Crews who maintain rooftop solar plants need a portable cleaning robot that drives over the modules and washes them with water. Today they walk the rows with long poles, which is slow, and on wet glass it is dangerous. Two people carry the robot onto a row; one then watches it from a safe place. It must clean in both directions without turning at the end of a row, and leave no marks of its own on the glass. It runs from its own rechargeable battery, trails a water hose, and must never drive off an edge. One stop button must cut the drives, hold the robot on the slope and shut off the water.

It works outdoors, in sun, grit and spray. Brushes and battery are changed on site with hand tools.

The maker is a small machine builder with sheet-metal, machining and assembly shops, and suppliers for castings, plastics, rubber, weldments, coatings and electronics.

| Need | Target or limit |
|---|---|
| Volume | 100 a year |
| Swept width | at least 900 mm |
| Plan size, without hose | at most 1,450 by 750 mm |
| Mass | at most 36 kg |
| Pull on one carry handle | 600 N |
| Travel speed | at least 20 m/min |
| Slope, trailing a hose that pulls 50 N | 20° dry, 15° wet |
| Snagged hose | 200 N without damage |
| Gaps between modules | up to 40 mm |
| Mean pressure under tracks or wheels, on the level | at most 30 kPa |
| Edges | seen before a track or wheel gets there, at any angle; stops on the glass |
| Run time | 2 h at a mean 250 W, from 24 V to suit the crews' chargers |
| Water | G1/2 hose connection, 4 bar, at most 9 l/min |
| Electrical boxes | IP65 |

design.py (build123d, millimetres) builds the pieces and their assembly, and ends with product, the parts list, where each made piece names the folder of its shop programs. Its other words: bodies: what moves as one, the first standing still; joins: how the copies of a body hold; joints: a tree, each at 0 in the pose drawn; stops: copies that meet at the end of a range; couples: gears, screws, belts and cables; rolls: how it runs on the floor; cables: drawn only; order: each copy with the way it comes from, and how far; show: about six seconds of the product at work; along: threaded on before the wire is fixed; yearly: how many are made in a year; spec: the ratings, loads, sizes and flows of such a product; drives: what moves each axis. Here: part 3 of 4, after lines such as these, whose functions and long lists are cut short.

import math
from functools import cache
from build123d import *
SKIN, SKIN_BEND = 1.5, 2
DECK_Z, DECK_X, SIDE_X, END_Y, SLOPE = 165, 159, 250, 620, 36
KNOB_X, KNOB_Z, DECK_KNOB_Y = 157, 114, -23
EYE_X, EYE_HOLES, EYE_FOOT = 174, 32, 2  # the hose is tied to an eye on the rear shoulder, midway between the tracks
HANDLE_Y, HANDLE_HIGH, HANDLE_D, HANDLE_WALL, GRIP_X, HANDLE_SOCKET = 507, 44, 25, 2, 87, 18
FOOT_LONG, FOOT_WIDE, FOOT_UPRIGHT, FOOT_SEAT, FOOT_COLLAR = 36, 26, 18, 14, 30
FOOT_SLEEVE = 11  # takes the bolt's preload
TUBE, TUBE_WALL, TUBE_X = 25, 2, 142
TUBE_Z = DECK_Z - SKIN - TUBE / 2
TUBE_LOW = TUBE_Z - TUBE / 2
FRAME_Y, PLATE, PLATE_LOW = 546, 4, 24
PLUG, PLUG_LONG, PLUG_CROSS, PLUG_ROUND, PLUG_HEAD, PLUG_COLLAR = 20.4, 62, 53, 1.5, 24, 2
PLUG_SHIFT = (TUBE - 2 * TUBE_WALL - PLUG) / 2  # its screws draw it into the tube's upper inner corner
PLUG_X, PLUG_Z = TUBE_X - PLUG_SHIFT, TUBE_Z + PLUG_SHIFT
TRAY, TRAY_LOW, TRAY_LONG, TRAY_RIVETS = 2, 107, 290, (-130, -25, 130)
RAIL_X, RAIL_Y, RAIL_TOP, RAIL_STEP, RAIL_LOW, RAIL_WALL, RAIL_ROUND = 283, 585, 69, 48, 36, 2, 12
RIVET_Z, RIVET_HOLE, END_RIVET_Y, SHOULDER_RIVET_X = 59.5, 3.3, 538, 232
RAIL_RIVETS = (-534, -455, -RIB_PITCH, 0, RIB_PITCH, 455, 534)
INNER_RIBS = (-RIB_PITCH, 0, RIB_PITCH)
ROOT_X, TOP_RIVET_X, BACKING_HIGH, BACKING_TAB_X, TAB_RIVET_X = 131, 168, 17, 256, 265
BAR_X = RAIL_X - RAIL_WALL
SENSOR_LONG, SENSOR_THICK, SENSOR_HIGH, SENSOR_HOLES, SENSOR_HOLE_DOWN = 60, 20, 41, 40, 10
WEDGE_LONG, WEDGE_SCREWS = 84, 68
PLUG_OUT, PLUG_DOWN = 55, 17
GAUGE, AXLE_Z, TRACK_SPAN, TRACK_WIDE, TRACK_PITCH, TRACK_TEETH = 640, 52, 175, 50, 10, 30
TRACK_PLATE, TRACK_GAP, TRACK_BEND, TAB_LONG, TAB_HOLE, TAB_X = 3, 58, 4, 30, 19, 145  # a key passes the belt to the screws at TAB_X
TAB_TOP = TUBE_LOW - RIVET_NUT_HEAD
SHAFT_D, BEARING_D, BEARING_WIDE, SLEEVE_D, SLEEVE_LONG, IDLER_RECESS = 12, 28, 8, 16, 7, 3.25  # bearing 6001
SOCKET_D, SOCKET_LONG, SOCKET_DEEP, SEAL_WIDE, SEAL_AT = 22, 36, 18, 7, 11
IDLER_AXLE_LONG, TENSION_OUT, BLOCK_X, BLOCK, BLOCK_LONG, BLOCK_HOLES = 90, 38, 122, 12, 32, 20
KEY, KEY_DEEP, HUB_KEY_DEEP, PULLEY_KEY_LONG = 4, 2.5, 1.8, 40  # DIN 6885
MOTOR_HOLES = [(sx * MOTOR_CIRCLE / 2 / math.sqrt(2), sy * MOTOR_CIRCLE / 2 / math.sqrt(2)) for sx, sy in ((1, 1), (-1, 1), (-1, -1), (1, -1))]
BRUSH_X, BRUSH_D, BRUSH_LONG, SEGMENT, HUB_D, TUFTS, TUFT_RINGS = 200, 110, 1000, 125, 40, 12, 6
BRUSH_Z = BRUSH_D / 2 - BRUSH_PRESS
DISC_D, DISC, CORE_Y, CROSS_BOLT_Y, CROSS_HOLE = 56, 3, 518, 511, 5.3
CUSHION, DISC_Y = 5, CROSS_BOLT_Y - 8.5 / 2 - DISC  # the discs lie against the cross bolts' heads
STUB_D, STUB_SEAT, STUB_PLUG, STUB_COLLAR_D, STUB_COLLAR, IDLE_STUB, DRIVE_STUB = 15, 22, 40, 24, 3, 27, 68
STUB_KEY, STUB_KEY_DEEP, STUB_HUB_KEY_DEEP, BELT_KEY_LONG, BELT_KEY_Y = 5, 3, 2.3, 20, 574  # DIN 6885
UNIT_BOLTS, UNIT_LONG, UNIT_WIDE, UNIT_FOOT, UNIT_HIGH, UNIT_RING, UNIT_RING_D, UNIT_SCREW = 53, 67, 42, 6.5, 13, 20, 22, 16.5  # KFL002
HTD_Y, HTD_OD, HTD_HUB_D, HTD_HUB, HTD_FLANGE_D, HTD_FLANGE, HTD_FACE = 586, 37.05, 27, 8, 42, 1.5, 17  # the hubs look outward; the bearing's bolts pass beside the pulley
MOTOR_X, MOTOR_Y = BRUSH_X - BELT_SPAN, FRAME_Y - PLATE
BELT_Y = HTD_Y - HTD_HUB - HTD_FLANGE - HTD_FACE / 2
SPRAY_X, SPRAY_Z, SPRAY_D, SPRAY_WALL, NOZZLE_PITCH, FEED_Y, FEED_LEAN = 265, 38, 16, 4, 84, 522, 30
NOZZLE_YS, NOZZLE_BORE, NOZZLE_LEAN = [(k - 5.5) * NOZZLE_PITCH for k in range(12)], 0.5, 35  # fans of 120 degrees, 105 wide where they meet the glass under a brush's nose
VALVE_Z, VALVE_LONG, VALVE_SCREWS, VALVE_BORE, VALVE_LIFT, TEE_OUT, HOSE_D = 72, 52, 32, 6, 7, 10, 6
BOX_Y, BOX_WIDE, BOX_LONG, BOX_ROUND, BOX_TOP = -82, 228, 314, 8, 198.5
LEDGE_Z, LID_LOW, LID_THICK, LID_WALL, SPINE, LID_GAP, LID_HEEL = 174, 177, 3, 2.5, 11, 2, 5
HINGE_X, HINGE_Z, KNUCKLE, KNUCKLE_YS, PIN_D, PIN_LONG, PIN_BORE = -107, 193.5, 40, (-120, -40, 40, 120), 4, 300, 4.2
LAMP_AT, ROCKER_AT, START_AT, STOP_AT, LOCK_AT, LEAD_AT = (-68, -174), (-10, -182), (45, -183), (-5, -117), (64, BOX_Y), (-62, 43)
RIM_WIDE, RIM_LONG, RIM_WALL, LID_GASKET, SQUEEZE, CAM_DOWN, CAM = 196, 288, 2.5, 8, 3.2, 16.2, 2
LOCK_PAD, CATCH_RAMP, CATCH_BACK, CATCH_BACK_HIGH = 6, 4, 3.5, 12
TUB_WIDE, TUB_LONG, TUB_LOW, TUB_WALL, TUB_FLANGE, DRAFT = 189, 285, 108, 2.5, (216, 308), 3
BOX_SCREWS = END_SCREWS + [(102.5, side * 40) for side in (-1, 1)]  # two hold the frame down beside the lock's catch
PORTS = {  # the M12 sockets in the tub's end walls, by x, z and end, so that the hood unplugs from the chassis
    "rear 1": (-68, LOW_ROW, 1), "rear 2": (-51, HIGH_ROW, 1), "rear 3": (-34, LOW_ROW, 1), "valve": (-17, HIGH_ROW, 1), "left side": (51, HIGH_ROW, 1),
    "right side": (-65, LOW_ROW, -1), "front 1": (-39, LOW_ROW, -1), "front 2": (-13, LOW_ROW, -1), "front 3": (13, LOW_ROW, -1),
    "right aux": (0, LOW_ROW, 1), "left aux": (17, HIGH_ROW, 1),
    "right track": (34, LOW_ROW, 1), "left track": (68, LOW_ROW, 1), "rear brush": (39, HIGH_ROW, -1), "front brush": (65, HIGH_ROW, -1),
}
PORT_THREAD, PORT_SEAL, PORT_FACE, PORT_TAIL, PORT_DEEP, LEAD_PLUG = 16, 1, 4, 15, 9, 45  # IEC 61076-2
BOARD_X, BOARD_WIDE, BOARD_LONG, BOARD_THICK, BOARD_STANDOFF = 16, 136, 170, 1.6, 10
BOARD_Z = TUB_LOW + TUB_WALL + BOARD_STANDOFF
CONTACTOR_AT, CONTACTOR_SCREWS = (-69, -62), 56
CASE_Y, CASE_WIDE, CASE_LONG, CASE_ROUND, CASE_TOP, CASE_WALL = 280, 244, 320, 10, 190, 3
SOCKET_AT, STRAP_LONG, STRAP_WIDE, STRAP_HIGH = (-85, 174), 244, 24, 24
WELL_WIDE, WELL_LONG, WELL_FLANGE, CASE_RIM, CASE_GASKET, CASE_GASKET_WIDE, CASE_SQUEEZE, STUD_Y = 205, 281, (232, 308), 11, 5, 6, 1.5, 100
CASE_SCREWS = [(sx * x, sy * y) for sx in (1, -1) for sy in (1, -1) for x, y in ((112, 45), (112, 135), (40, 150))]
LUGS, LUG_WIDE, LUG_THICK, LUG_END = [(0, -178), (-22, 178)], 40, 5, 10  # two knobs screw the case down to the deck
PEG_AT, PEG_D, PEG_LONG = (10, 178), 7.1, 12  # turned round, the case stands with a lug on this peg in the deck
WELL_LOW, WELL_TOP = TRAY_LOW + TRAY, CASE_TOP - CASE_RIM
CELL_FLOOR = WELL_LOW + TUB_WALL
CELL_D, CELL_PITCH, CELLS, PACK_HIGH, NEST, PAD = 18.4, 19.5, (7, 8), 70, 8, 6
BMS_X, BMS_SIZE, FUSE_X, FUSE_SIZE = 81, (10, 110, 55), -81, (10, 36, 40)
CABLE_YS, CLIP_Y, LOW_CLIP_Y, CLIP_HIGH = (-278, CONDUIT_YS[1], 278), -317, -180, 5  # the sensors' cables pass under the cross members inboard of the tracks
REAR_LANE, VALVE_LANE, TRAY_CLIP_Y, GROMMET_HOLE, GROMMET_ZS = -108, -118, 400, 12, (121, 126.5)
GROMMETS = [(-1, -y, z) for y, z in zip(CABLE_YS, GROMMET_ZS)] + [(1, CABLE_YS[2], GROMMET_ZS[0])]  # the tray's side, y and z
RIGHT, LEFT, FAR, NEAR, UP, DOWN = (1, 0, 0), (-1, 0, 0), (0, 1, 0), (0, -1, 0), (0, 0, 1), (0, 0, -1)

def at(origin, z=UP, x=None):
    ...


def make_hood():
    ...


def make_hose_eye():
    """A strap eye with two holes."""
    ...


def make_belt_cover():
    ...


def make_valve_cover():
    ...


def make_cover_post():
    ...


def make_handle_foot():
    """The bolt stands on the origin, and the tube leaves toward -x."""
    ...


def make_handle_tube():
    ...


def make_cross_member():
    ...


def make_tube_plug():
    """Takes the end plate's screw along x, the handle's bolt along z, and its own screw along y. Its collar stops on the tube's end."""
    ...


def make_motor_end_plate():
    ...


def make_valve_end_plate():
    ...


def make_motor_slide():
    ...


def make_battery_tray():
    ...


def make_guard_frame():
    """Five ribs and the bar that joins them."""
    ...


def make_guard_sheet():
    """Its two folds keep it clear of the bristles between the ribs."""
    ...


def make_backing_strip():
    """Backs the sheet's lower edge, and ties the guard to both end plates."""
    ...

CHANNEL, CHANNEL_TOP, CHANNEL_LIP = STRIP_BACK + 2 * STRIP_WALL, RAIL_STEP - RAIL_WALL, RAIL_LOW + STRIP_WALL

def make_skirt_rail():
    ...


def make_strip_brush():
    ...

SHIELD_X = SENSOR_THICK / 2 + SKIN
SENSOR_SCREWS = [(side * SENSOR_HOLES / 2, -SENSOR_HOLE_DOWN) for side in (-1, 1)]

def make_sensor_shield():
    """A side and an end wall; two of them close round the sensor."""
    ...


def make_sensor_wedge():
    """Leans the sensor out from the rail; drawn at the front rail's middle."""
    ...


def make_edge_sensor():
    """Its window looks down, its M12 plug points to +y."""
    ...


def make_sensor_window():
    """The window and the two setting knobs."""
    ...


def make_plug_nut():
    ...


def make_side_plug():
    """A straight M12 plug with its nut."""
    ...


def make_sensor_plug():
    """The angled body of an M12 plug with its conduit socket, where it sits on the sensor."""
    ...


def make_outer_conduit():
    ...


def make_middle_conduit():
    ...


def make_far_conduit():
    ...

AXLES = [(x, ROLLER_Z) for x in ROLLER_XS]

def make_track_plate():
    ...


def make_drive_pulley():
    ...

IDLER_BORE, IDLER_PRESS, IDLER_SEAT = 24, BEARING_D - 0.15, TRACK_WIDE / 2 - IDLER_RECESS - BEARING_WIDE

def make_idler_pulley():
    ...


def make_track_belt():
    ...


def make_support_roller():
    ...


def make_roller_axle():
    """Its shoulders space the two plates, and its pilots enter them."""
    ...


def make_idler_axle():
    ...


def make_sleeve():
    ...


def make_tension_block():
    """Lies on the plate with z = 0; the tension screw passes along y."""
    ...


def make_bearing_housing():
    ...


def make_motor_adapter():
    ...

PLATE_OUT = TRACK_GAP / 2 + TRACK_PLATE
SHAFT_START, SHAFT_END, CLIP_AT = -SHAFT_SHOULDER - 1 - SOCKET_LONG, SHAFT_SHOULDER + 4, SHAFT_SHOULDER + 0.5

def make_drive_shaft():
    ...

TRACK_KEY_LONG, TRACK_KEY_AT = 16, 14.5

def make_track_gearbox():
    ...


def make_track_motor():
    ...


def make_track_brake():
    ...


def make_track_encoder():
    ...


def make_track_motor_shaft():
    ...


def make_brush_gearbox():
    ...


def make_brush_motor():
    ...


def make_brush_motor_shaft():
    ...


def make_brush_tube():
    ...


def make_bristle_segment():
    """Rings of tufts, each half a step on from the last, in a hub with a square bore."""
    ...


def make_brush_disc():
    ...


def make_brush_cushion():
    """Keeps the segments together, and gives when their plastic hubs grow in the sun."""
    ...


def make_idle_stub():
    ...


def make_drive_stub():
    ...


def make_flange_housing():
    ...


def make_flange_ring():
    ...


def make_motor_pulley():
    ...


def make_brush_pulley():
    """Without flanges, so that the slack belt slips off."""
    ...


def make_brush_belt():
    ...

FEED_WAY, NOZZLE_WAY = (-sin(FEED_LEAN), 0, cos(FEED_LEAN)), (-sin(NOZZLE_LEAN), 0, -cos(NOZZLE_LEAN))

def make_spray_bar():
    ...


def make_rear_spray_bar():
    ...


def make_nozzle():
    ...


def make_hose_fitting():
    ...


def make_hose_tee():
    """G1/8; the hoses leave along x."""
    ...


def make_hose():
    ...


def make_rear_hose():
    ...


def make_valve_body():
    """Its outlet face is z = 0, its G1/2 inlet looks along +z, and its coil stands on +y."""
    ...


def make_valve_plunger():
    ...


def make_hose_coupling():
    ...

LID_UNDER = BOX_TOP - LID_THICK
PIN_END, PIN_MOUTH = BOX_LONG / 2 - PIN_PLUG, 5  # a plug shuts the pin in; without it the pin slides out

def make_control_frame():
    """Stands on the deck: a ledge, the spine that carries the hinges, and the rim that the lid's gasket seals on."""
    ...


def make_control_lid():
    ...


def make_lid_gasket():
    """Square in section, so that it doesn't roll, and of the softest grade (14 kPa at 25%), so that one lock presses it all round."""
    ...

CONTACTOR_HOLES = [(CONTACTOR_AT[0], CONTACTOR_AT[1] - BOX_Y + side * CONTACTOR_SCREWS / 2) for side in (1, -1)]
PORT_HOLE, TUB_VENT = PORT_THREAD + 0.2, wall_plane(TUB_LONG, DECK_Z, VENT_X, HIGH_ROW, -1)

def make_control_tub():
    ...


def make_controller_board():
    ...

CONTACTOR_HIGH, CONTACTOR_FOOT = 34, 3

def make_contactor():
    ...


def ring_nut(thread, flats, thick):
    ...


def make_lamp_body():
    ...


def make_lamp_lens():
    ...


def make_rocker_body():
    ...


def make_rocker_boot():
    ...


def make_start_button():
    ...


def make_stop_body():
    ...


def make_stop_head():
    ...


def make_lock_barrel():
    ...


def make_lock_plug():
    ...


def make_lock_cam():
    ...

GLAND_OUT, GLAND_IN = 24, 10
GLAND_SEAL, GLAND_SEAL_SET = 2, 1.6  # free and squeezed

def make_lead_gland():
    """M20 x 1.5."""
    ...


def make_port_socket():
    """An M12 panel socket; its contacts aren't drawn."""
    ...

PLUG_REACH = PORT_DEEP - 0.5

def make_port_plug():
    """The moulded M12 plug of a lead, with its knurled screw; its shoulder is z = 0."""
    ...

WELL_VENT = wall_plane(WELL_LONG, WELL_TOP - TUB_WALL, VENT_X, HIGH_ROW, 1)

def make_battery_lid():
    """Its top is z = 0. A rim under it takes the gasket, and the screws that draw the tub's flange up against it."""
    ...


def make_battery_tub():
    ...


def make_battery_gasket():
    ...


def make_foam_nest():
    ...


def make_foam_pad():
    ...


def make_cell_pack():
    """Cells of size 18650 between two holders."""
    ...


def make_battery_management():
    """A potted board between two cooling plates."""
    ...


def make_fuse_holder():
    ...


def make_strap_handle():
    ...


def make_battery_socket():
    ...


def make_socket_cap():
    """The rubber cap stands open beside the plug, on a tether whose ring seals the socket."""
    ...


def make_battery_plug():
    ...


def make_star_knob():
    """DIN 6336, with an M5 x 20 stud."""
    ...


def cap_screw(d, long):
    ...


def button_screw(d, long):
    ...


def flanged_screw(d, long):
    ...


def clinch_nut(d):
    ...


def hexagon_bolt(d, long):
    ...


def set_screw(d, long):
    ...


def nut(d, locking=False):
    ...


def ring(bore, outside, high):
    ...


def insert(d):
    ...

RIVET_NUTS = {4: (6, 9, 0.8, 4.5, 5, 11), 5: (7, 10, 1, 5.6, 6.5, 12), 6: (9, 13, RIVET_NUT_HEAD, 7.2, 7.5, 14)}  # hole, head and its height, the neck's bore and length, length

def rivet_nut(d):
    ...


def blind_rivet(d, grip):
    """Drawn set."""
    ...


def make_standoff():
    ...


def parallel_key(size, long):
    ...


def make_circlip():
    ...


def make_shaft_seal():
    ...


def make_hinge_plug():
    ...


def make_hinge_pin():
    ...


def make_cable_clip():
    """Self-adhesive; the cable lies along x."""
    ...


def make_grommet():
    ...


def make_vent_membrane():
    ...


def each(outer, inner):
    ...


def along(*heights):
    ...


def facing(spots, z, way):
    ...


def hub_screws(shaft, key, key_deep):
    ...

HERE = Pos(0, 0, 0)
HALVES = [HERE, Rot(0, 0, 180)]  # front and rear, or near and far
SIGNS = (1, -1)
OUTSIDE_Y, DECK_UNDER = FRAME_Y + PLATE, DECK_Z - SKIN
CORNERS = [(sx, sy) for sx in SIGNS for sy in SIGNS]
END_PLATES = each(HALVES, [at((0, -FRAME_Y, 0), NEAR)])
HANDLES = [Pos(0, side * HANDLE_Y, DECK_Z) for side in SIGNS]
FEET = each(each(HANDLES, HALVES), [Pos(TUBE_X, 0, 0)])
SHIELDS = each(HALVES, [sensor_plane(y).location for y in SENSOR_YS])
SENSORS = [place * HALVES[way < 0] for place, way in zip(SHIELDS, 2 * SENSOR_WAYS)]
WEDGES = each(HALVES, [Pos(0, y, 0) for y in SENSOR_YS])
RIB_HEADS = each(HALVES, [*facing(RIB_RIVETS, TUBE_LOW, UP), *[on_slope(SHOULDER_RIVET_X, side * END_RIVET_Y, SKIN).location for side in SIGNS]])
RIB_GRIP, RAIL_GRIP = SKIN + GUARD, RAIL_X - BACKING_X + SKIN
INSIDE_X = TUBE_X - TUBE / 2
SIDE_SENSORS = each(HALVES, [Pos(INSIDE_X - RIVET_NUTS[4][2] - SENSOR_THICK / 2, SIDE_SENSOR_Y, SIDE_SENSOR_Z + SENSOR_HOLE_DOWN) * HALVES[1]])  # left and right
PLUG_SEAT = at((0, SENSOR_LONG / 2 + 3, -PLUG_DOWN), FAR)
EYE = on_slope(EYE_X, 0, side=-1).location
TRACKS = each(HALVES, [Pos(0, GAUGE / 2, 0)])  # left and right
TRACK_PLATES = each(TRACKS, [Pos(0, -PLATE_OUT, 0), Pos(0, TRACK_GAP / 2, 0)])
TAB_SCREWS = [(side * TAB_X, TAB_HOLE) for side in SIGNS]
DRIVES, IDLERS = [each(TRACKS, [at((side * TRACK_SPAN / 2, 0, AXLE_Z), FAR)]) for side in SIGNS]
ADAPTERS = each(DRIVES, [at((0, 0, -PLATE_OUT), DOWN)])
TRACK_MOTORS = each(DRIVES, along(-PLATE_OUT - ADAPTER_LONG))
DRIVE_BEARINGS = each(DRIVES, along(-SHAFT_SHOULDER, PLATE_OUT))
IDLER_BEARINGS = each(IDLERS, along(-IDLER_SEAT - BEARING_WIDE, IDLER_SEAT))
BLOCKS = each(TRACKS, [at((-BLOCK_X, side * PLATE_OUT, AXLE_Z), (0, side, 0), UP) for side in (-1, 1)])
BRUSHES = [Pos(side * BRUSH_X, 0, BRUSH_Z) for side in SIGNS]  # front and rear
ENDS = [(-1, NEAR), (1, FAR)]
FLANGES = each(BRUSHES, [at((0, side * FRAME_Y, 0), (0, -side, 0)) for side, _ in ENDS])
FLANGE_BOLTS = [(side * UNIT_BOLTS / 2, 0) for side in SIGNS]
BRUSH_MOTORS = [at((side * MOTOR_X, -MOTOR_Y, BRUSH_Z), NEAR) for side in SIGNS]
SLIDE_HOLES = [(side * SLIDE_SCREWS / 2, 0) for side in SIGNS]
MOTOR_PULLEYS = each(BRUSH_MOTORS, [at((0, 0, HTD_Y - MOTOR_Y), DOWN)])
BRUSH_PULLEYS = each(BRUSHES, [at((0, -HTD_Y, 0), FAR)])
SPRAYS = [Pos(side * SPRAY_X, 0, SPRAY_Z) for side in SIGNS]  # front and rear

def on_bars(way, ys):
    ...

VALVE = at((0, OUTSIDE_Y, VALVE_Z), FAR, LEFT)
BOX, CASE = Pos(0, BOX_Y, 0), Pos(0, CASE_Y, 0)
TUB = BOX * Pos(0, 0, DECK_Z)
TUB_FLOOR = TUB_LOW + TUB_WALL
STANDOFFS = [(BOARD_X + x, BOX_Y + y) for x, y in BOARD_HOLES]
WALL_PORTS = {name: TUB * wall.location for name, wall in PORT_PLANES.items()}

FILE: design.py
PORT_KINDS = {  # each kind has its own coding
    "Encoder": [name for name in PORTS if name.endswith("aux")], "Motor": [name for name in PORTS if name.endswith(("track", "brush"))],
    "Signal": [name for name in PORTS if not name.endswith(("aux", "track", "brush"))],
}
LAMP, ROCKER, START, STOP, LOCK, LEAD = [Pos(*spot, BOX_TOP) for spot in (LAMP_AT, ROCKER_AT, START_AT, STOP_AT, LOCK_AT, LEAD_AT)]
UNDER_LID = Pos(0, 0, -LID_THICK)
SOCKET = Pos(*SOCKET_AT, CASE_TOP)
STUDS = [(0, CASE_Y + side * STUD_Y) for side in SIGNS]
WELL = CASE * Pos(0, 0, WELL_TOP - TUB_WALL)

PLACES = {
    "Cross member": each(HALVES, [Pos(TUBE_X, 0, TUBE_Z)]),
    "Tube plug": [at((sx * PLUG_X, sy * FRAME_Y, PLUG_Z), UP, (0, -sy, 0)) for sx, sy in CORNERS],
    "Plug screw": [at((sx * (TUBE_X - TUBE / 2), sy * (FRAME_Y - PLUG_CROSS), PLUG_Z), (-sx, 0, 0)) for sx, sy in CORNERS],
    "End plate screw": [at((sx * PLUG_X, sy * OUTSIDE_Y, PLUG_Z), (0, sy, 0)) for sx, sy in CORNERS],
    "Rivet nut": [at((side * TUBE_X, DECK_KNOB_Y, TUBE_LOW), DOWN) for side in SIGNS],
    "Tray rivet": [at((side * (TUBE_X - TUBE / 2 - TRAY), CASE_Y + y, TUBE_Z), (-side, 0, 0)) for side in SIGNS for y in TRAY_RIVETS],
    "Cover post": [at((sx * KNOB_X, sy * OUTSIDE_Y, KNOB_Z), (0, sy, 0)) for sx, sy in CORNERS],
    "Post screw": [at((sx * KNOB_X, sy * FRAME_Y, KNOB_Z), (0, -sy, 0)) for sx, sy in CORNERS],
    "Star knob": [at((sx * KNOB_X, sy * END_Y, KNOB_Z), (0, sy, 0)) for sx, sy in CORNERS] + [Pos(side * TUBE_X, DECK_KNOB_Y, DECK_Z) for side in SIGNS],
    "Eye rivet": each([EYE], facing([(0, side * EYE_HOLES / 2) for side in SIGNS], EYE_FOOT, UP)),
    "Handle foot": FEET,
    "Handle tube": each(HANDLES, [at((0, 0, HANDLE_HIGH), RIGHT)]),
    "Foot sleeve": each(FEET, [Pos(-PLUG_SHIFT, 0, 0)]),
    "Handle washer": each(FEET, [Pos(-PLUG_SHIFT, 0, FOOT_SEAT)]),
    "Handle bolt": each(FEET, [Pos(-PLUG_SHIFT, 0, FOOT_SEAT + 1.6)]),

    **dict.fromkeys(("Guard frame", "Guard sheet", "Backing strip", "Outer conduit", "Middle conduit", "Far conduit"), HALVES),
    "Skirt rail": each(HALVES, [Pos(BAR_X, 0, 0)]),
    "Strip brush": each(HALVES, [Pos(BAR_X + CHANNEL / 2, 0, 0)]),
    "Rail rivet": each(HALVES, [at((RAIL_X, y, RIVET_Z), RIGHT) for y in RAIL_RIVETS]),
    "Rib rivet": RIB_HEADS,
    "Root rivet": each(HALVES, [at((TUBE_X, y, TUBE_LOW - SKIN), DOWN) for y in INNER_RIBS]),
    "Tab rivet": each(HALVES, [at((TAB_RIVET_X, side * OUTSIDE_Y, RIVET_Z), way) for side, way in ENDS]),
    "Sensor wedge": WEDGES,
    "Rail insert": each(WEDGES, [at((RAIL_X, side * WEDGE_SCREWS / 2, RIVET_Z), LEFT) for side in SIGNS]),
    "Wedge screw": each(WEDGES, [at((BAR_X - SKIN, side * WEDGE_SCREWS / 2, RIVET_Z), LEFT) for side in SIGNS]),
    "Sensor insert": each(SHIELDS, [at((-SHIELD_X, y, z), RIGHT) for y, z in SENSOR_SCREWS]),
    "Sensor screw": each(SHIELDS, [at((SHIELD_X, y, z), RIGHT) for y, z in SENSOR_SCREWS]),
    "Sensor shield": each(SHIELDS, HALVES),
    **dict.fromkeys(("Edge sensor", "Sensor window", "Sensor plug"), SENSORS),
    "Sensor plug nut": each(SENSORS, [PLUG_SEAT]),
    **dict.fromkeys(("Side sensor", "Side sensor window"), SIDE_SENSORS),
    "Side sensor nut": each(SIDE_SENSORS, [at((-SENSOR_THICK / 2 - RIVET_NUTS[4][2], y, z), RIGHT) for y, z in SENSOR_SCREWS]),
    "Side sensor screw": each(SIDE_SENSORS, [at((SENSOR_THICK / 2, y, z), RIGHT) for y, z in SENSOR_SCREWS]),
    "Side sensor plug": each(SIDE_SENSORS, [PLUG_SEAT]),

    "Track plate": TRACK_PLATES,
    "Track nut": each(TRACK_PLATES, facing(TAB_SCREWS, TUBE_LOW, DOWN)),
    "Track screw": each(TRACK_PLATES, facing(TAB_SCREWS, TAB_TOP - TRACK_PLATE, DOWN)),
    "Track belt": each(TRACKS, [at((0, 0, AXLE_Z), FAR)]),
    **dict.fromkeys(("Drive pulley", "Drive shaft"), DRIVES),
    "Pulley key": each(DRIVES, [at((SHAFT_D / 2 - KEY_DEEP, 0, 0), RIGHT, UP)]),
    "Circlip": each(DRIVES, along(CLIP_AT)),
    **dict.fromkeys(("Drive bearing inner ring", "Drive bearing outer ring"), DRIVE_BEARINGS),
    "Bearing housing": each(DRIVES, along(PLATE_OUT)),
    "Housing screw": each(DRIVES, facing(MOTOR_HOLES, TRACK_GAP / 2, DOWN)),
    "Motor adapter": ADAPTERS,
    "Shaft seal": each(ADAPTERS, [at((0, 0, SEAL_AT + SEAL_WIDE), DOWN)]),  # its lip faces the wet side
    "Adapter screw": each(DRIVES, facing(MOTOR_HOLES, -TRACK_GAP / 2, UP)),
    **dict.fromkeys(("Track gearbox", "Track motor", "Track brake", "Track encoder", "Track motor shaft"), TRACK_MOTORS),
    "Track motor key": each(TRACK_MOTORS, [at((SHAFT_D / 2 - KEY_DEEP, 0, TRACK_KEY_AT), RIGHT, UP)]),
    "Idler pulley": each(IDLERS, [Rot(0, 0, 180 / TRACK_TEETH)]),
    "Idler axle": IDLERS,
    **dict.fromkeys(("Idler bearing inner ring", "Idler bearing outer ring"), IDLER_BEARINGS),
    "Sleeve": each(DRIVES, along(-PLATE_OUT, TRACK_WIDE / 2)) + each(IDLERS, along(-IDLER_SEAT - BEARING_WIDE - SLEEVE_LONG, IDLER_SEAT + BEARING_WIDE)),
    "Tension block": BLOCKS,
    "Block screw": each(BLOCKS, facing([(side * BLOCK_HOLES / 2, 0) for side in SIGNS], -TRACK_PLATE, DOWN)),
    "Tension screw": each(TRACKS, [at((-BLOCK_X - BLOCK / 2, side * TENSION_OUT, AXLE_Z), LEFT, UP) for side in SIGNS]),
    "Jam nut": each(IDLERS, [at((SHAFT_D / 2, 0, side * TENSION_OUT), RIGHT) for side in SIGNS]),
    **dict.fromkeys(("Roller axle", "Support roller"), each(TRACKS, [at((x, 0, z), FAR) for x, z in AXLES])),
    "Axle screw": each(TRACKS, [at((x, side * PLATE_OUT, z), way) for side, way in ENDS for x, z in AXLES]),

    "Brush tube": BRUSHES,
    "Bristle segment": each(BRUSHES, [at((0, y, 0), FAR) for y in range(-BRUSH_LONG // 2, BRUSH_LONG // 2, SEGMENT)]),
    "Brush cushion": each(BRUSHES, [at((0, side * (BRUSH_LONG / 2 + DISC_Y - CUSHION) / 2, 0), way) for side, way in ENDS]),
    "Brush disc": each(BRUSHES, [at((0, side * DISC_Y, 0), way) for side, way in ENDS]),
    "Drive stub": each(BRUSHES, [at((0, -CORE_Y, 0), NEAR)]),
    "Idle stub": each(BRUSHES, [at((0, CORE_Y, 0), FAR)]),
    "Cross bolt": each(BRUSHES, [Pos(0, side * CROSS_BOLT_Y, TUBE / 2) for side in SIGNS]),
    "Cross bolt nut": each(BRUSHES, [at((0, side * CROSS_BOLT_Y, -TUBE / 2), DOWN) for side in SIGNS]),
    **dict.fromkeys(("Flange bearing housing", "Flange bearing ring"), FLANGES),
    "Ring set screw": each(FLANGES, [at((0, STUB_D / 2 + 4, UNIT_SCREW), FAR)]),
    "Flange bolt": each(FLANGES, facing(FLANGE_BOLTS, -PLATE, DOWN)),
    "Flange nut": each(FLANGES, facing(FLANGE_BOLTS, UNIT_FOOT, UP)),
    "Stub key": each(BRUSHES, [at((STUB_D / 2 - STUB_KEY_DEEP, -BELT_KEY_Y, 0), RIGHT)]),
    "Brush pulley": BRUSH_PULLEYS,
    "Brush pulley set screw": each(BRUSH_PULLEYS, hub_screws(STUB_D, STUB_KEY, STUB_KEY_DEEP)),

    **dict.fromkeys(("Brush gearbox", "Brush motor", "Brush motor shaft", "Motor slide"), BRUSH_MOTORS),
    "Brush motor key": each(BRUSH_MOTORS, [at((SHAFT_D / 2 - KEY_DEEP, 0, BELT_KEY_Y - MOTOR_Y), RIGHT, UP)]),
    "Slide nut": each(BRUSH_MOTORS, facing(SLIDE_HOLES, 0, DOWN)),
    "Slide screw": each(BRUSH_MOTORS, facing(SLIDE_HOLES, 2 * PLATE, UP)),
    "Motor screw": each(BRUSH_MOTORS, facing(MOTOR_HOLES, PLATE, UP)),
    "Motor pulley": MOTOR_PULLEYS,
    "Motor pulley set screw": each(MOTOR_PULLEYS, hub_screws(SHAFT_D, KEY, KEY_DEEP)),
    "Brush belt": [at((side * (BRUSH_X + MOTOR_X) / 2, -BELT_Y, BRUSH_Z), NEAR) for side in SIGNS],

    "Bar plug": each(SPRAYS, [at((0, side * OUTSIDE_Y, 0), way) for side, way in ENDS]),
    "Nozzle": on_bars(NOZZLE_WAY, NOZZLE_YS),
    "Hose fitting": on_bars(FEED_WAY, [FEED_Y]),
    "Valve screw": each([VALVE], facing([(0, side * VALVE_SCREWS / 2) for side in SIGNS], -PLATE, DOWN)),

    "Box insert": each([BOX], facing(BOX_SCREWS, DECK_Z + TUB_WALL, DOWN)),
    "Box screw": each([BOX], facing(BOX_SCREWS, DECK_UNDER, DOWN)),
    "Standoff": facing(STANDOFFS, TUB_FLOOR, UP),
    "Standoff screw": facing(STANDOFFS, TUB_LOW, DOWN),
    "Board screw": facing(STANDOFFS, BOARD_Z + BOARD_THICK, UP),
    "Contactor screw": each([BOX], facing(CONTACTOR_HOLES, TUB_LOW, DOWN)),
    "Contactor nut": each([BOX], facing(CONTACTOR_HOLES, TUB_FLOOR + CONTACTOR_FOOT, UP)),
    **{f"{kind} {name}": each([WALL_PORTS[port] for port in ports], along(z)) for kind, ports in PORT_KINDS.items() for name, z in (("socket", 0), ("socket seal", 0), ("lead plug", PORT_FACE))},
    "Socket locknut": each(WALL_PORTS.values(), along(-TUB_WALL)),

    "Case insert": each([CASE], facing(CASE_SCREWS, WELL_TOP, DOWN)),
    "Case screw": each([WELL], facing(CASE_SCREWS, 0, DOWN)),
    "Strap washer": facing(STUDS, CASE_TOP - CASE_WALL, DOWN),
    "Strap nut": facing(STUDS, CASE_TOP - CASE_WALL - 1, DOWN),
    "Battery knob": each([CASE], facing(LUGS, DECK_Z + LUG_THICK, UP)),
    "Deck nut": each([CASE], facing(LUGS, DECK_UNDER, DOWN)),
    "Vent membrane": each([TUB * TUB_VENT.location, WELL * WELL_VENT.location], [at((0, 0, -TUB_WALL), DOWN)]),

    "Frame clip": [*[at((side * TUBE_X, LOW_CLIP_Y, TUBE_LOW), DOWN, FAR) for side in SIGNS], *[at((side * INSIDE_X, CLIP_Y, TUBE_Z), (-side, 0, 0)) for side in SIGNS]],
    "Grommet": [at((way * INSIDE_X, y, z), (way, 0, 0)) for way, y, z in GROMMETS],
}

if __name__ == "__main__":
    assembly = Compound(children=[
        *[place * make_cross_member() for place in PLACES["Cross member"]],  # Cross member
        *[place * make_tube_plug() for place in PLACES["Tube plug"]],  # Tube plug
        *[place * button_screw(5, 16) for place in PLACES["Plug screw"]],  # Plug screw
        END_PLATES[0] * make_motor_end_plate(),  # Motor end plate-1
        END_PLATES[1] * make_valve_end_plate(),  # Valve end plate-1
        *[place * cap_screw(8, 20) for place in PLACES["End plate screw"]],  # End plate screw
        *[place * rivet_nut(5) for place in PLACES["Rivet nut"]],  # Rivet nut
        CASE * make_battery_tray(),  # Battery tray-1
        *[place * blind_rivet(4, TRAY + TUBE_WALL) for place in PLACES["Tray rivet"]],  # Tray rivet
        HERE * make_hood(),  # Hood-1
        EYE * make_hose_eye(),  # Hose eye-1
        *[place * blind_rivet(4, EYE_FOOT + SKIN) for place in PLACES["Eye rivet"]],  # Eye rivet
        *[place * clinch_nut(5) for place in PLACES["Deck nut"]],  # Deck nut
        CASE * Pos(*PEG_AT, DECK_UNDER) * ring(4, PEG_D, PEG_LONG),  # Deck peg-1

        Pos(0, -END_Y, 0) * make_belt_cover(),  # Belt cover-1
        HALVES[1] * Pos(0, -END_Y, 0) * make_valve_cover(),  # Valve cover-1
        *[place * make_cover_post() for place in PLACES["Cover post"]],  # Cover post
        *[place * cap_screw(5, 16) for place in PLACES["Post screw"]],  # Post screw
        *[place * make_star_knob() for place in PLACES["Star knob"]],  # Star knob
        *[place * make_handle_foot() for place in PLACES["Handle foot"]],  # Handle foot
        *[place * make_handle_tube() for place in PLACES["Handle tube"]],  # Handle tube
        *[place * ring(8.4, FOOT_SLEEVE, FOOT_SEAT) for place in PLACES["Foot sleeve"]],  # Foot sleeve
        *[place * ring(8.4, 15, 1.6) for place in PLACES["Handle washer"]],  # Handle washer
        *[place * cap_screw(8, 35) for place in PLACES["Handle bolt"]],  # Handle bolt

        *[place * make_guard_frame() for place in PLACES["Guard frame"]],  # Guard frame
        *[place * make_guard_sheet() for place in PLACES["Guard sheet"]],  # Guard sheet
        *[place * make_backing_strip() for place in PLACES["Backing strip"]],  # Backing strip
        *[place * make_skirt_rail() for place in PLACES["Skirt rail"]],  # Skirt rail
        *[place * make_strip_brush() for place in PLACES["Strip brush"]],  # Strip brush
        *[place * blind_rivet(3.2, RAIL_GRIP) for place in PLACES["Rail rivet"]],  # Rail rivet
        *[place * blind_rivet(3.2, RIB_GRIP) for place in PLACES["Rib rivet"]],  # Rib rivet
        *[place * blind_rivet(4, SKIN + TUBE_WALL) for place in PLACES["Root rivet"]],  # Root rivet
        *[place * blind_rivet(4, PLATE + SKIN) for place in PLACES["Tab rivet"]],  # Tab rivet
        *[place * make_sensor_wedge() for place in PLACES["Sensor wedge"]],  # Sensor wedge
        *[place * insert(4) for place in PLACES["Rail insert"]],  # Rail insert
        *[place * insert(4) for place in PLACES["Sensor insert"]],  # Sensor insert
        *[place * button_screw(4, 8) for place in PLACES["Wedge screw"]],  # Wedge screw
        *[place * make_sensor_shield() for place in PLACES["Sensor shield"]],  # Sensor shield
        *[place * make_edge_sensor() for place in PLACES["Edge sensor"]],  # Edge sensor
        *[place * make_sensor_window() for place in PLACES["Sensor window"]],  # Sensor window
        *[place * button_screw(4, 30) for place in PLACES["Sensor screw"]],  # Sensor screw
        *[place * make_plug_nut() for place in PLACES["Sensor plug nut"]],  # Sensor plug nut
        *[place * make_sensor_plug() for place in PLACES["Sensor plug"]],  # Sensor plug
        *[place * make_outer_conduit() for place in PLACES["Outer conduit"]],  # Outer conduit
        *[place * make_middle_conduit() for place in PLACES["Middle conduit"]],  # Middle conduit
        *[place * make_far_conduit() for place in PLACES["Far conduit"]],  # Far conduit
        *[place * make_edge_sensor() for place in PLACES["Side sensor"]],  # Side sensor
        *[place * make_sensor_window() for place in PLACES["Side sensor window"]],  # Side sensor window
        *[place * rivet_nut(4) for place in PLACES["Side sensor nut"]],  # Side sensor nut
        *[place * button_screw(4, 30) for place in PLACES["Side sensor screw"]],  # Side sensor screw
        *[place * make_side_plug() for place in PLACES["Side sensor plug"]],  # Side sensor plug

        *[place * make_track_plate() for place in PLACES["Track plate"]],  # Track plate
        *[place * rivet_nut(6) for place in PLACES["Track nut"]],  # Track nut
        *[place * flanged_screw(6, 20) for place in PLACES["Track screw"]],  # Track screw
        *[place * make_track_belt() for place in PLACES["Track belt"]],  # Track belt
        *[place * make_drive_pulley() for place in PLACES["Drive pulley"]],  # Drive pulley
        *[place * make_drive_shaft() for place in PLACES["Drive shaft"]],  # Drive shaft
        *[place * parallel_key(KEY, PULLEY_KEY_LONG) for place in PLACES["Pulley key"]],  # Pulley key
        *[place * make_circlip() for place in PLACES["Circlip"]],  # Circlip
        *[place * ring(SHAFT_D, 17.1, BEARING_WIDE) for place in PLACES["Drive bearing inner ring"]],  # Drive bearing inner ring
        *[place * ring(17.7, BEARING_D, BEARING_WIDE) for place in PLACES["Drive bearing outer ring"]],  # Drive bearing outer ring
        *[place * make_bearing_housing() for place in PLACES["Bearing housing"]],  # Bearing housing
        *[place * button_screw(5, 12) for place in PLACES["Housing screw"]],  # Housing screw
        *[place * make_motor_adapter() for place in PLACES["Motor adapter"]],  # Motor adapter
        *[place * make_shaft_seal() for place in PLACES["Shaft seal"]],  # Shaft seal
        *[place * button_screw(5, 60) for place in PLACES["Adapter screw"]],  # Adapter screw
        *[place * make_track_gearbox() for place in PLACES["Track gearbox"]],  # Track gearbox
        *[place * make_track_motor() for place in PLACES["Track motor"]],  # Track motor
        *[place * make_track_brake() for place in PLACES["Track brake"]],  # Track brake
        *[place * make_track_encoder() for place in PLACES["Track encoder"]],  # Track encoder
        *[place * make_track_motor_shaft() for place in PLACES["Track motor shaft"]],  # Track motor shaft
        *[place * parallel_key(KEY, TRACK_KEY_LONG) for place in PLACES["Track motor key"]],  # Track motor key
        *[place * make_idler_pulley() for place in PLACES["Idler pulley"]],  # Idler pulley
        *[place * make_idler_axle() for place in PLACES["Idler axle"]],  # Idler axle
        *[place * ring(SHAFT_D, 17.1, BEARING_WIDE) for place in PLACES["Idler bearing inner ring"]],  # Idler bearing inner ring
        *[place * ring(17.7, BEARING_D, BEARING_WIDE) for place in PLACES["Idler bearing outer ring"]],  # Idler bearing outer ring
        *[place * make_sleeve() for place in PLACES["Sleeve"]],  # Sleeve
        *[place * make_tension_block() for place in PLACES["Tension block"]],  # Tension block
        *[place * button_screw(5, 12) for place in PLACES["Block screw"]],  # Block screw
        *[place * hexagon_bolt(5, 55) for place in PLACES["Tension screw"]],  # Tension screw
        *[place * nut(5) for place in PLACES["Jam nut"]],  # Jam nut
        *[place * make_roller_axle() for place in PLACES["Roller axle"]],  # Roller axle
        *[place * flanged_screw(5, 12) for place in PLACES["Axle screw"]],  # Axle screw
        *[place * make_support_roller() for place in PLACES["Support roller"]],  # Support roller

        *[place * make_brush_tube() for place in PLACES["Brush tube"]],  # Brush tube
        *[place * make_bristle_segment() for place in PLACES["Bristle segment"]],  # Bristle segment
        *[place * make_brush_cushion() for place in PLACES["Brush cushion"]],  # Brush cushion
        *[place * make_brush_disc() for place in PLACES["Brush disc"]],  # Brush disc
        *[place * make_drive_stub() for place in PLACES["Drive stub"]],  # Drive stub
        *[place * make_idle_stub() for place in PLACES["Idle stub"]],  # Idle stub
        *[place * cap_screw(5, 35) for place in PLACES["Cross bolt"]],  # Cross bolt
        *[place * nut(5, True) for place in PLACES["Cross bolt nut"]],  # Cross bolt nut
        *[place * make_flange_housing() for place in PLACES["Flange bearing housing"]],  # Flange bearing housing
        *[place * make_flange_ring() for place in PLACES["Flange bearing ring"]],  # Flange bearing ring
        *[place * set_screw(4, 4) for place in PLACES["Ring set screw"]],  # Ring set screw
        *[place * flanged_screw(6, 20) for place in PLACES["Flange bolt"]],  # Flange bolt
        *[place * nut(6, True) for place in PLACES["Flange nut"]],  # Flange nut
        *[place * parallel_key(STUB_KEY, BELT_KEY_LONG) for place in PLACES["Stub key"]],  # Stub key
        *[place * make_brush_pulley() for place in PLACES["Brush pulley"]],  # Brush pulley
        *[place * set_screw(5, 6) for place in PLACES["Brush pulley set screw"]],  # Brush pulley set screw
        *[place * make_brush_gearbox() for place in PLACES["Brush gearbox"]],  # Brush gearbox
        *[place * make_brush_motor() for place in PLACES["Brush motor"]],  # Brush motor
        *[place * make_brush_motor_shaft() for place in PLACES["Brush motor shaft"]],  # Brush motor shaft
        *[place * parallel_key(KEY, BELT_KEY_LONG) for place in PLACES["Brush motor key"]],  # Brush motor key
        *[place * make_motor_slide() for place in PLACES["Motor slide"]],  # Motor slide
        *[place * clinch_nut(6) for place in PLACES["Slide nut"]],  # Slide nut
        *[place * flanged_screw(6, 12) for place in PLACES["Slide screw"]],  # Slide screw
        *[place * button_screw(5, 12) for place in PLACES["Motor screw"]],  # Motor screw
        *[place * make_motor_pulley() for place in PLACES["Motor pulley"]],  # Motor pulley
        *[place * set_screw(5, 6) for place in PLACES["Motor pulley set screw"]],  # Motor pulley set screw
        *[place * make_brush_belt() for place in PLACES["Brush belt"]],  # Brush belt

        SPRAYS[0] * make_spray_bar(),  # Spray bar-1
        SPRAYS[1] * make_rear_spray_bar(),  # Rear spray bar-1
        *[place * flanged_screw(10, 16) for place in PLACES["Bar plug"]],  # Bar plug
        *[place * make_nozzle() for place in PLACES["Nozzle"]],  # Nozzle
        *[place * make_hose_fitting() for place in PLACES["Hose fitting"]],  # Hose fitting
        HERE * make_hose(),  # Hose-1
        HERE * make_rear_hose(),  # Rear hose-1
        at((0, OUTSIDE_Y, VALVE_Z), NEAR) * make_hose_tee(),  # Hose tee-1
        VALVE * make_valve_body(),  # Valve body-1
        VALVE * make_valve_plunger(),  # Valve plunger-1
        *[place * cap_screw(5, 12) for place in PLACES["Valve screw"]],  # Valve screw
        VALVE * Pos(0, 0, VALVE_LONG) * make_hose_coupling(),  # Hose coupling-1

        TUB * make_control_tub(),  # Control tub-1
        BOX * make_control_frame(),  # Control frame-1
        *[place * insert(4) for place in PLACES["Box insert"]],  # Box insert
        *[place * button_screw(4, 10) for place in PLACES["Box screw"]],  # Box screw
        BOX * make_control_lid(),  # Control lid-1
        BOX * Pos(0, 0, LID_UNDER - LID_GASKET) * make_lid_gasket(),  # Lid gasket-1
        BOX * at((HINGE_X, PIN_END, HINGE_Z), NEAR) * make_hinge_pin(),  # Hinge pin-1
        BOX * at((HINGE_X, PIN_END + 0.5, HINGE_Z), FAR) * make_hinge_plug(),  # Hinge plug-1
        Pos(BOARD_X, BOX_Y, BOARD_Z) * make_controller_board(),  # Controller board-1
        *[place * make_standoff() for place in PLACES["Standoff"]],  # Standoff
        *[place * button_screw(3, 6) for place in PLACES["Standoff screw"]],  # Standoff screw
        *[place * button_screw(3, 6) for place in PLACES["Board screw"]],  # Board screw
        Pos(*CONTACTOR_AT, TUB_FLOOR) * make_contactor(),  # Contactor-1
        *[place * button_screw(4, 12) for place in PLACES["Contactor screw"]],  # Contactor screw
        *[place * nut(4, True) for place in PLACES["Contactor nut"]],  # Contactor nut
        *[place * make_port_socket() for place in PLACES["Signal socket"]],  # Signal socket
        *[place * make_port_socket() for place in PLACES["Encoder socket"]],  # Encoder socket
        *[place * make_port_socket() for place in PLACES["Motor socket"]],  # Motor socket
        *[place * ring(PORT_THREAD, 19.6, PORT_SEAL) for place in PLACES["Signal socket seal"]],  # Signal socket seal
        *[place * ring(PORT_THREAD, 19.6, PORT_SEAL) for place in PLACES["Encoder socket seal"]],  # Encoder socket seal
        *[place * ring(PORT_THREAD, 19.6, PORT_SEAL) for place in PLACES["Motor socket seal"]],  # Motor socket seal

        *[place * make_port_plug() for place in PLACES["Signal lead plug"]],  # Signal lead plug
        *[place * make_port_plug() for place in PLACES["Encoder lead plug"]],  # Encoder lead plug
        *[place * make_port_plug() for place in PLACES["Motor lead plug"]],  # Motor lead plug
        *[place * ring_nut(PORT_THREAD, 19, 3) for place in PLACES["Socket locknut"]],  # Socket locknut
        LEAD * Pos(0, 0, GLAND_SEAL_SET - GLAND_SEAL) * ring(20, 24.6, GLAND_SEAL),  # Gland seal-1
        LEAD * Pos(0, 0, GLAND_SEAL_SET) * make_lead_gland(),  # Lead gland-1
        LEAD * UNDER_LID * ring_nut(20, 24, 5),  # Gland nut-1
        LAMP * make_lamp_body(),  # Signal lamp-1
        LAMP * make_lamp_lens(),  # Lamp lens-1
        LAMP * UNDER_LID * ring_nut(22, 27, 5),  # Lamp nut-1
        ROCKER * make_rocker_body(),  # Main switch-1
        ROCKER * make_rocker_boot(),  # Main switch boot-1
        START * make_start_button(),  # Start button-1
        START * UNDER_LID * ring_nut(12, 15, 3),  # Start button nut-1
        STOP * make_stop_body(),  # Stop button body-1
        STOP * make_stop_head(),  # Stop button head-1
        STOP * UNDER_LID * ring_nut(16, 20, 4),  # Stop button nut-1
        LOCK * make_lock_barrel(),  # Lock barrel-1
        LOCK * make_lock_plug(),  # Lock plug-1
        LOCK * Pos(0, 0, -CAM_DOWN) * make_lock_cam(),  # Lock cam-1
        LOCK * at((0, 0, -CAM_DOWN - CAM), DOWN) * ring(4.3, 12, 1),  # Cam washer-1
        LOCK * at((0, 0, -CAM_DOWN - CAM - 1), DOWN) * button_screw(4, 8),  # Cam screw-1
        LOCK * UNDER_LID * Pos(0, 0, -LOCK_PAD) * ring_nut(19, 23, 3),  # Lock nut-1

        WELL * make_battery_tub(),  # Battery tub-1
        CASE * Pos(0, 0, WELL_TOP - CASE_SQUEEZE) * make_battery_gasket(),  # Battery gasket-1
        CASE * Pos(0, 0, CASE_TOP) * make_battery_lid(),  # Battery lid-1
        CASE * Pos(0, 0, CASE_TOP) * make_strap_handle(),  # Strap handle-1
        *[place * ring(5.3, 10, 1) for place in PLACES["Strap washer"]],  # Strap washer
        *[place * nut(5, True) for place in PLACES["Strap nut"]],  # Strap nut
        *[place * insert(3) for place in PLACES["Case insert"]],  # Case insert
        *[place * button_screw(3, 8) for place in PLACES["Case screw"]],  # Case screw
        *[place * make_vent_membrane() for place in PLACES["Vent membrane"]],  # Vent membrane
        CASE * Pos(0, 0, CELL_FLOOR) * make_foam_nest(),  # Foam nest-1
        CASE * Pos(0, 0, CELL_FLOOR) * make_cell_pack(),  # Cell pack-1
        CASE * Pos(0, 0, CELL_FLOOR + PACK_HIGH) * make_foam_pad(),  # Foam pad-1
        CASE * Pos(BMS_X, 0, CELL_FLOOR) * make_battery_management(),  # Battery management-1
        CASE * Pos(FUSE_X, 0, CELL_FLOOR) * make_fuse_holder(),  # Fuse holder-1
        SOCKET * make_battery_socket(),  # Battery socket-1
        SOCKET * make_socket_cap(),  # Socket cap-1
        SOCKET * Pos(0, 0, -CASE_WALL - 4) * ring(22, 26, 4),  # Socket nut-1
        SOCKET * make_battery_plug(),  # Battery plug-1
        *[place * make_star_knob() for place in PLACES["Battery knob"]],  # Battery knob

        *[place * make_cable_clip() for place in PLACES["Frame clip"]],  # Frame clip
        at((VALVE_LANE, TRAY_CLIP_Y, TRAY_LOW + TRAY), UP, FAR) * make_cable_clip(),  # Tray clip-1
        *[place * make_grommet() for place in PLACES["Grommet"]],  # Grommet
    ])


# ---------------------------------------------------------------- the product: pieces

GREY, BLACK = "#8a8990 paint", "black plastic"
SHEET, BAR, SECTION, STAINLESS, TURNED = "aluminium 5052-H32", "aluminium 6061-T6", "aluminium 6063-T6", "stainless steel 304", "stainless steel 303"
MADE = {
    (SHEET, GREY): ("Hood", "Belt cover", "Valve cover"),
    (SHEET, "black paint"): ("Motor end plate", "Valve end plate", "Guard sheet"),
    (SHEET, "aluminium"): ("Battery tray", "Track plate", "Backing strip", "Brush disc", "Motor slide"),
    (SHEET, "#55596a paint"): ("Sensor shield",),
    (SECTION, "aluminium"): ("Cross member", "Handle tube", "Skirt rail", "Brush tube", "Spray bar", "Rear spray bar"),
    (BAR, "aluminium"): ("Tube plug", "Cover post", "Bearing housing", "Motor adapter", "Tension block", "Drive pulley"),
    (STAINLESS, "stainless steel"): ("Guard frame",),
    (TURNED, "stainless steel"): ("Drive shaft", "Idler axle", "Roller axle", "Drive stub", "Idle stub", "Sleeve"),
    ("acetal (POM)", BLACK): ("Idler pulley", "Support roller"),
    ("PA12", "#26272b paint"): ("Handle foot", "Sensor wedge"),
    ("PA12", GREY): ("Control frame", "Control lid", "Battery lid"),
    ("ABS", BLACK): ("Control tub", "Battery tub"),
    ("foam", "black foam"): ("Lid gasket", "Battery gasket", "Foam nest", "Foam pad", "Brush cushion"),
    ("FR4", "green"): ("Controller board",),
}
FASTENERS = {  # screws that pass through ABS have a nylon patch or a sealing ring: liquid thread lock would crack it
    "ISO4762 M5x12, thread lock": ("Valve screw",), "ISO4762 M5x16, thread lock": ("Post screw",), "ISO4762 M5x35": ("Cross bolt",),
    "ISO4762 M8x20, thread lock": ("End plate screw",),
    "ISO4762 M8x35, thread lock": ("Handle bolt",),  # 5 N m at most: it stands on the tube's wall
    "ISO4017 M5x55": ("Tension screw",),
    "ISO7380 M3x6, nylon patch": ("Board screw",), "ISO7380 M3x6, with sealing ring under the head": ("Standoff screw",), "ISO7380 M3x8, nylon patch": ("Case screw",),
    "ISO7380 M4x8, thread lock": ("Wedge screw", "Cam screw"), "ISO7380 M4x10, nylon patch": ("Box screw",), "ISO7380 M4x12, with sealing ring under the head": ("Contactor screw",),
    "ISO7380 M4x30, nylon patch": ("Sensor screw", "Side sensor screw"), "ISO7380 M5x12, thread lock": ("Housing screw", "Block screw", "Motor screw"), "ISO7380 M5x16, thread lock": ("Plug screw",),
    "ISO7380 M5x60, thread lock": ("Adapter screw",), "ISO4026 M4x4, thread lock": ("Ring set screw",), "ISO4026 M5x6, thread lock": ("Brush pulley set screw", "Motor pulley set screw"),
    "ISO4032 M5": ("Jam nut",), "ISO10511 M4": ("Contactor nut",), "ISO7040 M5": ("Cross bolt nut", "Strap nut"), "ISO7040 M6": ("Flange nut",),
    "CLINCH M5": ("Deck nut",), "STANDOFF M4x12": ("Deck peg",), "CLINCH M6": ("Slide nut",),
}


def thread(d, pitch, start, end, male=False):
    """Start and end are points, or heights on the z axis."""
    start, end = [list(p) if isinstance(p, tuple) else [0, 0, p] for p in (start, end)]
    return {"male": male, "d": d, "pitch": pitch, "from": start, "to": end}


def bought(name, material, finish, grams, *threads, **more):
    return {"bought": name, "material": material, "finish": finish, "grams": grams, **({"threads": list(threads)} if threads else {}), **more}


def flanged(d, long, grams, more, finish="stainless steel"):
    return bought(f"flanged button head screw ISO7380-2 M{d} x {long}{more}", "stainless steel A2", finish, grams, thread(d, {5: 0.8, 6: 1, 10: 1.5}[d], 0, -long, True))


TRACK_UNIT = "planetary gear motor 56 mm, 24 V, 60 W, 40:1, 80 rpm, 5 N m, IP65, EMC-suppressed (chokes, capacitors), with spring-applied brake 0.5 N m and encoder"
BRUSH_UNIT = "planetary gear motor 56 mm, 24 V, 100 W, 10:1, 300 rpm, 2.5 N m, IP65, EMC-suppressed (chokes, capacitors)"
FLANGE_UNIT = "oval flanged ball bearing unit KFL002, shaft 15, bolts 53 apart, sealed"
SENSOR_UNIT = "photoelectric distance sensor 24 V 1 W, NPN, IP67, M12 plug"
SENSOR_LEAD = "angled M12 plug with conduit socket, IP67"
VALVE_UNIT = "water solenoid valve 2/2, 24 V 8 W, closed at rest, 10 bar"
LAMP_UNIT = "signal lamp with sounder 22 mm, LED, red, 24 V 0.5 W, IP65"
SWITCH_UNIT = "rocker switch with sealing boot, IP65, cut-out 30.2 x 22.2, 1-pole, 16 A"
STOP_UNIT = "emergency stop button 16 mm, 28 mm head, twist release, 1 NC 3 A, IP65"
LOCK_UNIT = "cam lock 19 x 16, quarter turn, IP65"
GEARBOX_THREADS = [thread(5, 0.8, (x, y, 0), (x, y, -10)) for x, y in MOTOR_HOLES]
SENSOR_THREAD = thread(12, 1, (0, SENSOR_LONG / 2 + 3, -PLUG_DOWN), (0, SENSOR_LONG / 2 + 12, -PLUG_DOWN), True)
CODINGS = {"Signal": "M12 A, 4 pins, 4 A", "Encoder": "M12 A, 8 pins, 2 A", "Motor": "M12 L, 4 pins, 16 A"}
PORT_UNITS = {kind: f"panel socket {coding}, front mount with sealing ring, IP67" for kind, coding in CODINGS.items()}


pieces = {name: {"folder": name.lower().replace(" ", "_"), "material": material, "finish": finish} for (material, finish), names in MADE.items() for name in names}
pieces |= {name: {"bought": size, "material": "stainless steel A2", "finish": "stainless steel"} for size, names in FASTENERS.items() for name in names}
pieces |= {
    **dict.fromkeys(("Rail insert", "Sensor insert", "Box insert"), {"bought": "INSERT M4x6"}),
    "Case insert": {"bought": "INSERT M3x6"},
    **{f"{name} bearing {side} ring": {"bought": "BEARING 6001, 2RS", "material": "stainless steel 440C", "finish": "stainless steel"} for name in ("Drive", "Idler") for side in ("inner", "outer")},
    "Rail rivet": bought("dome head blind rivet 3.2 x 10", "stainless steel A2", "stainless steel", 0.9, set=True),
    "Rib rivet": bought("dome head blind rivet 3.2 x 6", "stainless steel A2", "stainless steel", 0.7, set=True),
    **dict.fromkeys(("Tray rivet", "Root rivet", "Eye rivet"), bought("dome head blind rivet 4 x 8", "stainless steel A2", "stainless steel", 1.3, set=True)),
    "Tab rivet": bought("dome head blind rivet 4 x 10", "stainless steel A2", "stainless steel", 1.5, set=True),
    "Track screw": flanged(6, 20, 5.8, ", thread lock"), "Flange bolt": flanged(6, 20, 5.8, ""), "Slide screw": flanged(6, 12, 4.4, ", nylon patch"), "Axle screw": flanged(5, 12, 2.9, ", thread lock"),
    "Bar plug": flanged(10, 16, 18, ", black oxide, with thread sealant", "blackened steel"),
    "Hose eye": bought("strap eye 44 x 12, two holes 4.2", "stainless steel 316", "stainless steel", 14),
    "Side sensor nut": bought("blind rivet nut M4, flat head, sheet 0.5-3, stainless", "stainless steel A2", "stainless steel", 1.4, thread(4, 0.7, -5, -11)),
    "Rivet nut": bought("blind rivet nut M5, flat head, sheet 0.5-3, stainless", "stainless steel A2", "stainless steel", 2, thread(5, 0.8, -6.5, -12)),
    "Track nut": bought("blind rivet nut M6, flat head, sheet 0.5-3, stainless", "stainless steel A2", "stainless steel", 4.3, thread(6, 1, -7.5, -14)),
    "Foot sleeve": bought("spacer tube 8.4 x 11 x 14", "stainless steel A2", "stainless steel", 4.4),
    "Handle washer": bought("small washer ISO7092 M8, 15 x 1.6", "stainless steel A2", "stainless steel", 1.5),
    "Strap washer": bought("bonded sealing washer M5, 10 x 1, stainless with EPDM lip", "stainless steel A2", "stainless steel", 0.4),
    "Vent membrane": bought("self-adhesive vent 12.7, membrane on a polyester backing, IP67", "polyester", "white plastic", 0.05),
    **dict.fromkeys(("Frame clip", "Tray clip"), bought("self-adhesive cable clip for 5 to 6 mm, base 14 x 14, acrylic foam tape", "PA6", BLACK, 0.7)),
    "Grommet": bought("rubber grommet for a 12 mm hole, 12 x 8, 2 mm panel", "rubber", "black rubber", 0.95, flexible=True),
    **dict.fromkeys(("Star knob", "Battery knob"), bought("star knob 25, M5x20 stud, DIN 6336", "PA6-GF30", BLACK, 9, thread(5, 0.8, 0, -20, True))),
    "Strip brush": bought("strip brush, 6 mm back, 36 high, black nylon bristles", "nylon bristles", BLACK, 170),
    **dict.fromkeys(("Edge sensor", "Side sensor"), bought(SENSOR_UNIT, "ABS", "#1f7fc4 plastic", 50, SENSOR_THREAD)),
    **dict.fromkeys(("Sensor window", "Side sensor window"), bought(SENSOR_UNIT, "acrylic", BLACK, 2)),
    "Side sensor plug": bought("straight M12 plug, moulded on its lead, IP67", "TPU", BLACK, 14, thread(12, 1, 0, 9)),
    "Sensor plug": bought(SENSOR_LEAD, "PA6", BLACK, 9),
    "Sensor plug nut": bought(SENSOR_LEAD, "nickel-plated brass", "nickel", 6, thread(12, 1, 0, 9)),
    **dict.fromkeys(("Outer conduit", "Middle conduit", "Far conduit"), bought("corrugated conduit 13 mm, UV-stable PA6", "PA6", "#2b2d33 plastic", 7, flexible=True)),

    "Track belt": bought("timing belt ATK10 K13, 10 mm pitch, 50 wide, endless, 650 long, 65 teeth, with a siped tread of soft natural rubber", "rubber", "black rubber", 310, flexible=True),  # friction on wet glass: 0.6 at least
    "Track gearbox": bought(TRACK_UNIT, "steel and aluminium", "steel", 700, *GEARBOX_THREADS),
    "Track motor": bought(TRACK_UNIT, "steel", "black paint", 760),
    "Track brake": bought(TRACK_UNIT, "steel", "dark grey paint", 260),
    "Track encoder": bought(TRACK_UNIT, "PA6", BLACK, 45),
    "Track motor shaft": bought(TRACK_UNIT, "stainless steel", "steel", 30),
    "Track motor key": bought("parallel key DIN6885 A 4 x 4 x 16", "stainless steel", "steel", 1.9),
    "Brush motor key": bought("parallel key DIN6885 A 4 x 4 x 20", "stainless steel", "steel", 2.4),
    "Pulley key": bought("parallel key DIN6885 A 4 x 4 x 40", "stainless steel", "steel", 4.9),
    "Stub key": bought("parallel key DIN6885 A 5 x 5 x 20", "stainless steel", "steel", 3.7),
    "Circlip": bought("shaft circlip DIN 471 12 x 1, groove 11.5 x 1.1", "stainless spring steel", "steel", 0.5, flexible=True),
    "Shaft seal": bought("rotary shaft seal 22 x 32 x 7, type A, nbr", "rubber", "black rubber", 7),

    "Bristle segment": bought("roller brush segment 110 x 125, square bore 25, nylon bristles 0.2", "nylon bristles", "#23252b plastic", 105),
    "Flange bearing housing": bought(FLANGE_UNIT, "zinc die-cast", "zinc", 60),
    "Flange bearing ring": bought(FLANGE_UNIT, "stainless steel", "steel", 30, thread(4, 0.7, (0, STUB_D / 2, UNIT_SCREW), (0, UNIT_RING_D / 2, UNIT_SCREW))),
    "Brush gearbox": bought(BRUSH_UNIT, "steel and aluminium", "steel", 520, *GEARBOX_THREADS),
    "Brush motor": bought(BRUSH_UNIT, "steel", "black paint", 950),
    "Brush motor shaft": bought(BRUSH_UNIT, "stainless steel", "steel", 36),
    **{name: bought(f"timing pulley HTD 5M, 24 teeth, 15 mm belt, bore {bore}, keyway, {form}", "aluminium 6061", "aluminium", grams,
                    thread(5, 0.8, (bore / 2 + keyway_deep, 0, HTD_HUB / 2), (HTD_HUB_D / 2, 0, HTD_HUB / 2)), thread(5, 0.8, (0, bore / 2, HTD_HUB / 2), (0, HTD_HUB_D / 2, HTD_HUB / 2)))
       for name, bore, keyway_deep, form, grams in (("Motor pulley", SHAFT_D, HUB_KEY_DEEP, "two flanges", 59), ("Brush pulley", STUB_D, STUB_HUB_KEY_DEEP, "no flanges", 49))},
    "Brush belt": bought("timing belt HTD 5M, 15 wide, endless, 400 long, 80 teeth", "rubber", "black rubber", 21, flexible=True),

    "Nozzle": bought("flat jet nozzle M5, bore 0.5, 120 degrees, with sealant", "stainless steel", "stainless steel", 2, thread(5, 0.8, 0, -4, True)),
    "Hose fitting": bought("push-in fitting M6, 6 mm tube, straight, 10 bar, with sealant", "nickel-plated brass", "nickel", 11, thread(6, 1, 0, -5, True)),
    "Hose tee": bought("push-in branch tee G1/8, 6 mm tube, swivelling, 10 bar, with O-ring", "nickel-plated brass", "nickel", 19, thread(9.7, 0.907, 0, -6, True)),

    **dict.fromkeys(("Hose", "Rear hose"), bought("polyurethane hose 6 x 1", "TPU", "blue plastic", 6, flexible=True)),
    "Valve body": bought(VALVE_UNIT, "PA6-GF30", BLACK, 160, thread(9.7, 0.907, 0, 8), thread(21, 1.814, VALVE_LONG, VALVE_LONG - 12),
                         *[thread(5, 0.8, (0, side * VALVE_SCREWS / 2, 0), (0, side * VALVE_SCREWS / 2, 10)) for side in SIGNS]),
    "Valve plunger": bought(VALVE_UNIT, "stainless steel", "steel", 8),
    "Hose coupling": bought("hose coupling nipple G1/2 with strainer, mesh 0.25", "nickel-plated brass", "nickel", 60, thread(21, 1.814, 0, -11, True)),

    "Hinge pin": bought("ground shaft 4 h9 x 300, chamfered ends", "stainless steel 304", "stainless steel", 30),
    "Hinge plug": bought("push-in sealing plug 6 x 8 for a 5 mm hole, EPDM", "rubber", "black rubber", 0.25),

    "Standoff": bought("hexagon spacer M3 x 10, tapped through", "brass", "brass", 1.8, thread(3, 0.5, 0, 5), thread(3, 0.5, 10, 5)),
    "Contactor": bought("DC contactor 50 A, coil 24 V 2 W", "PA6", BLACK, 110),
    "Lead gland": bought("cable gland M20 x 1.5, insert for 1 cable of 10 mm, nylon, IP68", "PA6", BLACK, 13, thread(20, 1.5, 0, -GLAND_IN, True)),
    **{f"{kind} socket": bought(PORT_UNITS[kind], "nickel-plated brass", "nickel", 20,
                                thread(PORT_THREAD, 1.5, 0, -PORT_TAIL, True), thread(12, 1, PORT_FACE, PORT_FACE - PORT_DEEP)) for kind in CODINGS},
    **{f"{kind} socket seal": bought(PORT_UNITS[kind], "rubber", "black rubber", 0.1) for kind in CODINGS},
    **{f"{kind} lead plug": bought(f"straight plug {coding}, moulded on its lead, IP67", "TPU", BLACK, 14, thread(12, 1, 0, -PLUG_REACH, True)) for kind, coding in CODINGS.items()},
    "Socket locknut": bought("locknut M16 x 1.5", "nickel-plated brass", "nickel", 2.8, thread(PORT_THREAD, 1.5, 0, -3)),
    "Gland seal": bought("flat sealing washer M20, 24.6 x 2, EPDM", "rubber", "black rubber", 0.3),
    "Gland nut": bought("locknut M20 x 1.5, nylon", "PA6", BLACK, 2, thread(20, 1.5, 0, -5)),
    "Signal lamp": bought(LAMP_UNIT, "PA6", BLACK, 16, thread(22, 1, 0, -14, True)),
    "Lamp lens": bought(LAMP_UNIT, "PC", "#b3171f plastic", 4),
    "Lamp nut": bought("panel nut M22 x 1", "PA6", BLACK, 2, thread(22, 1, 0, -5)),
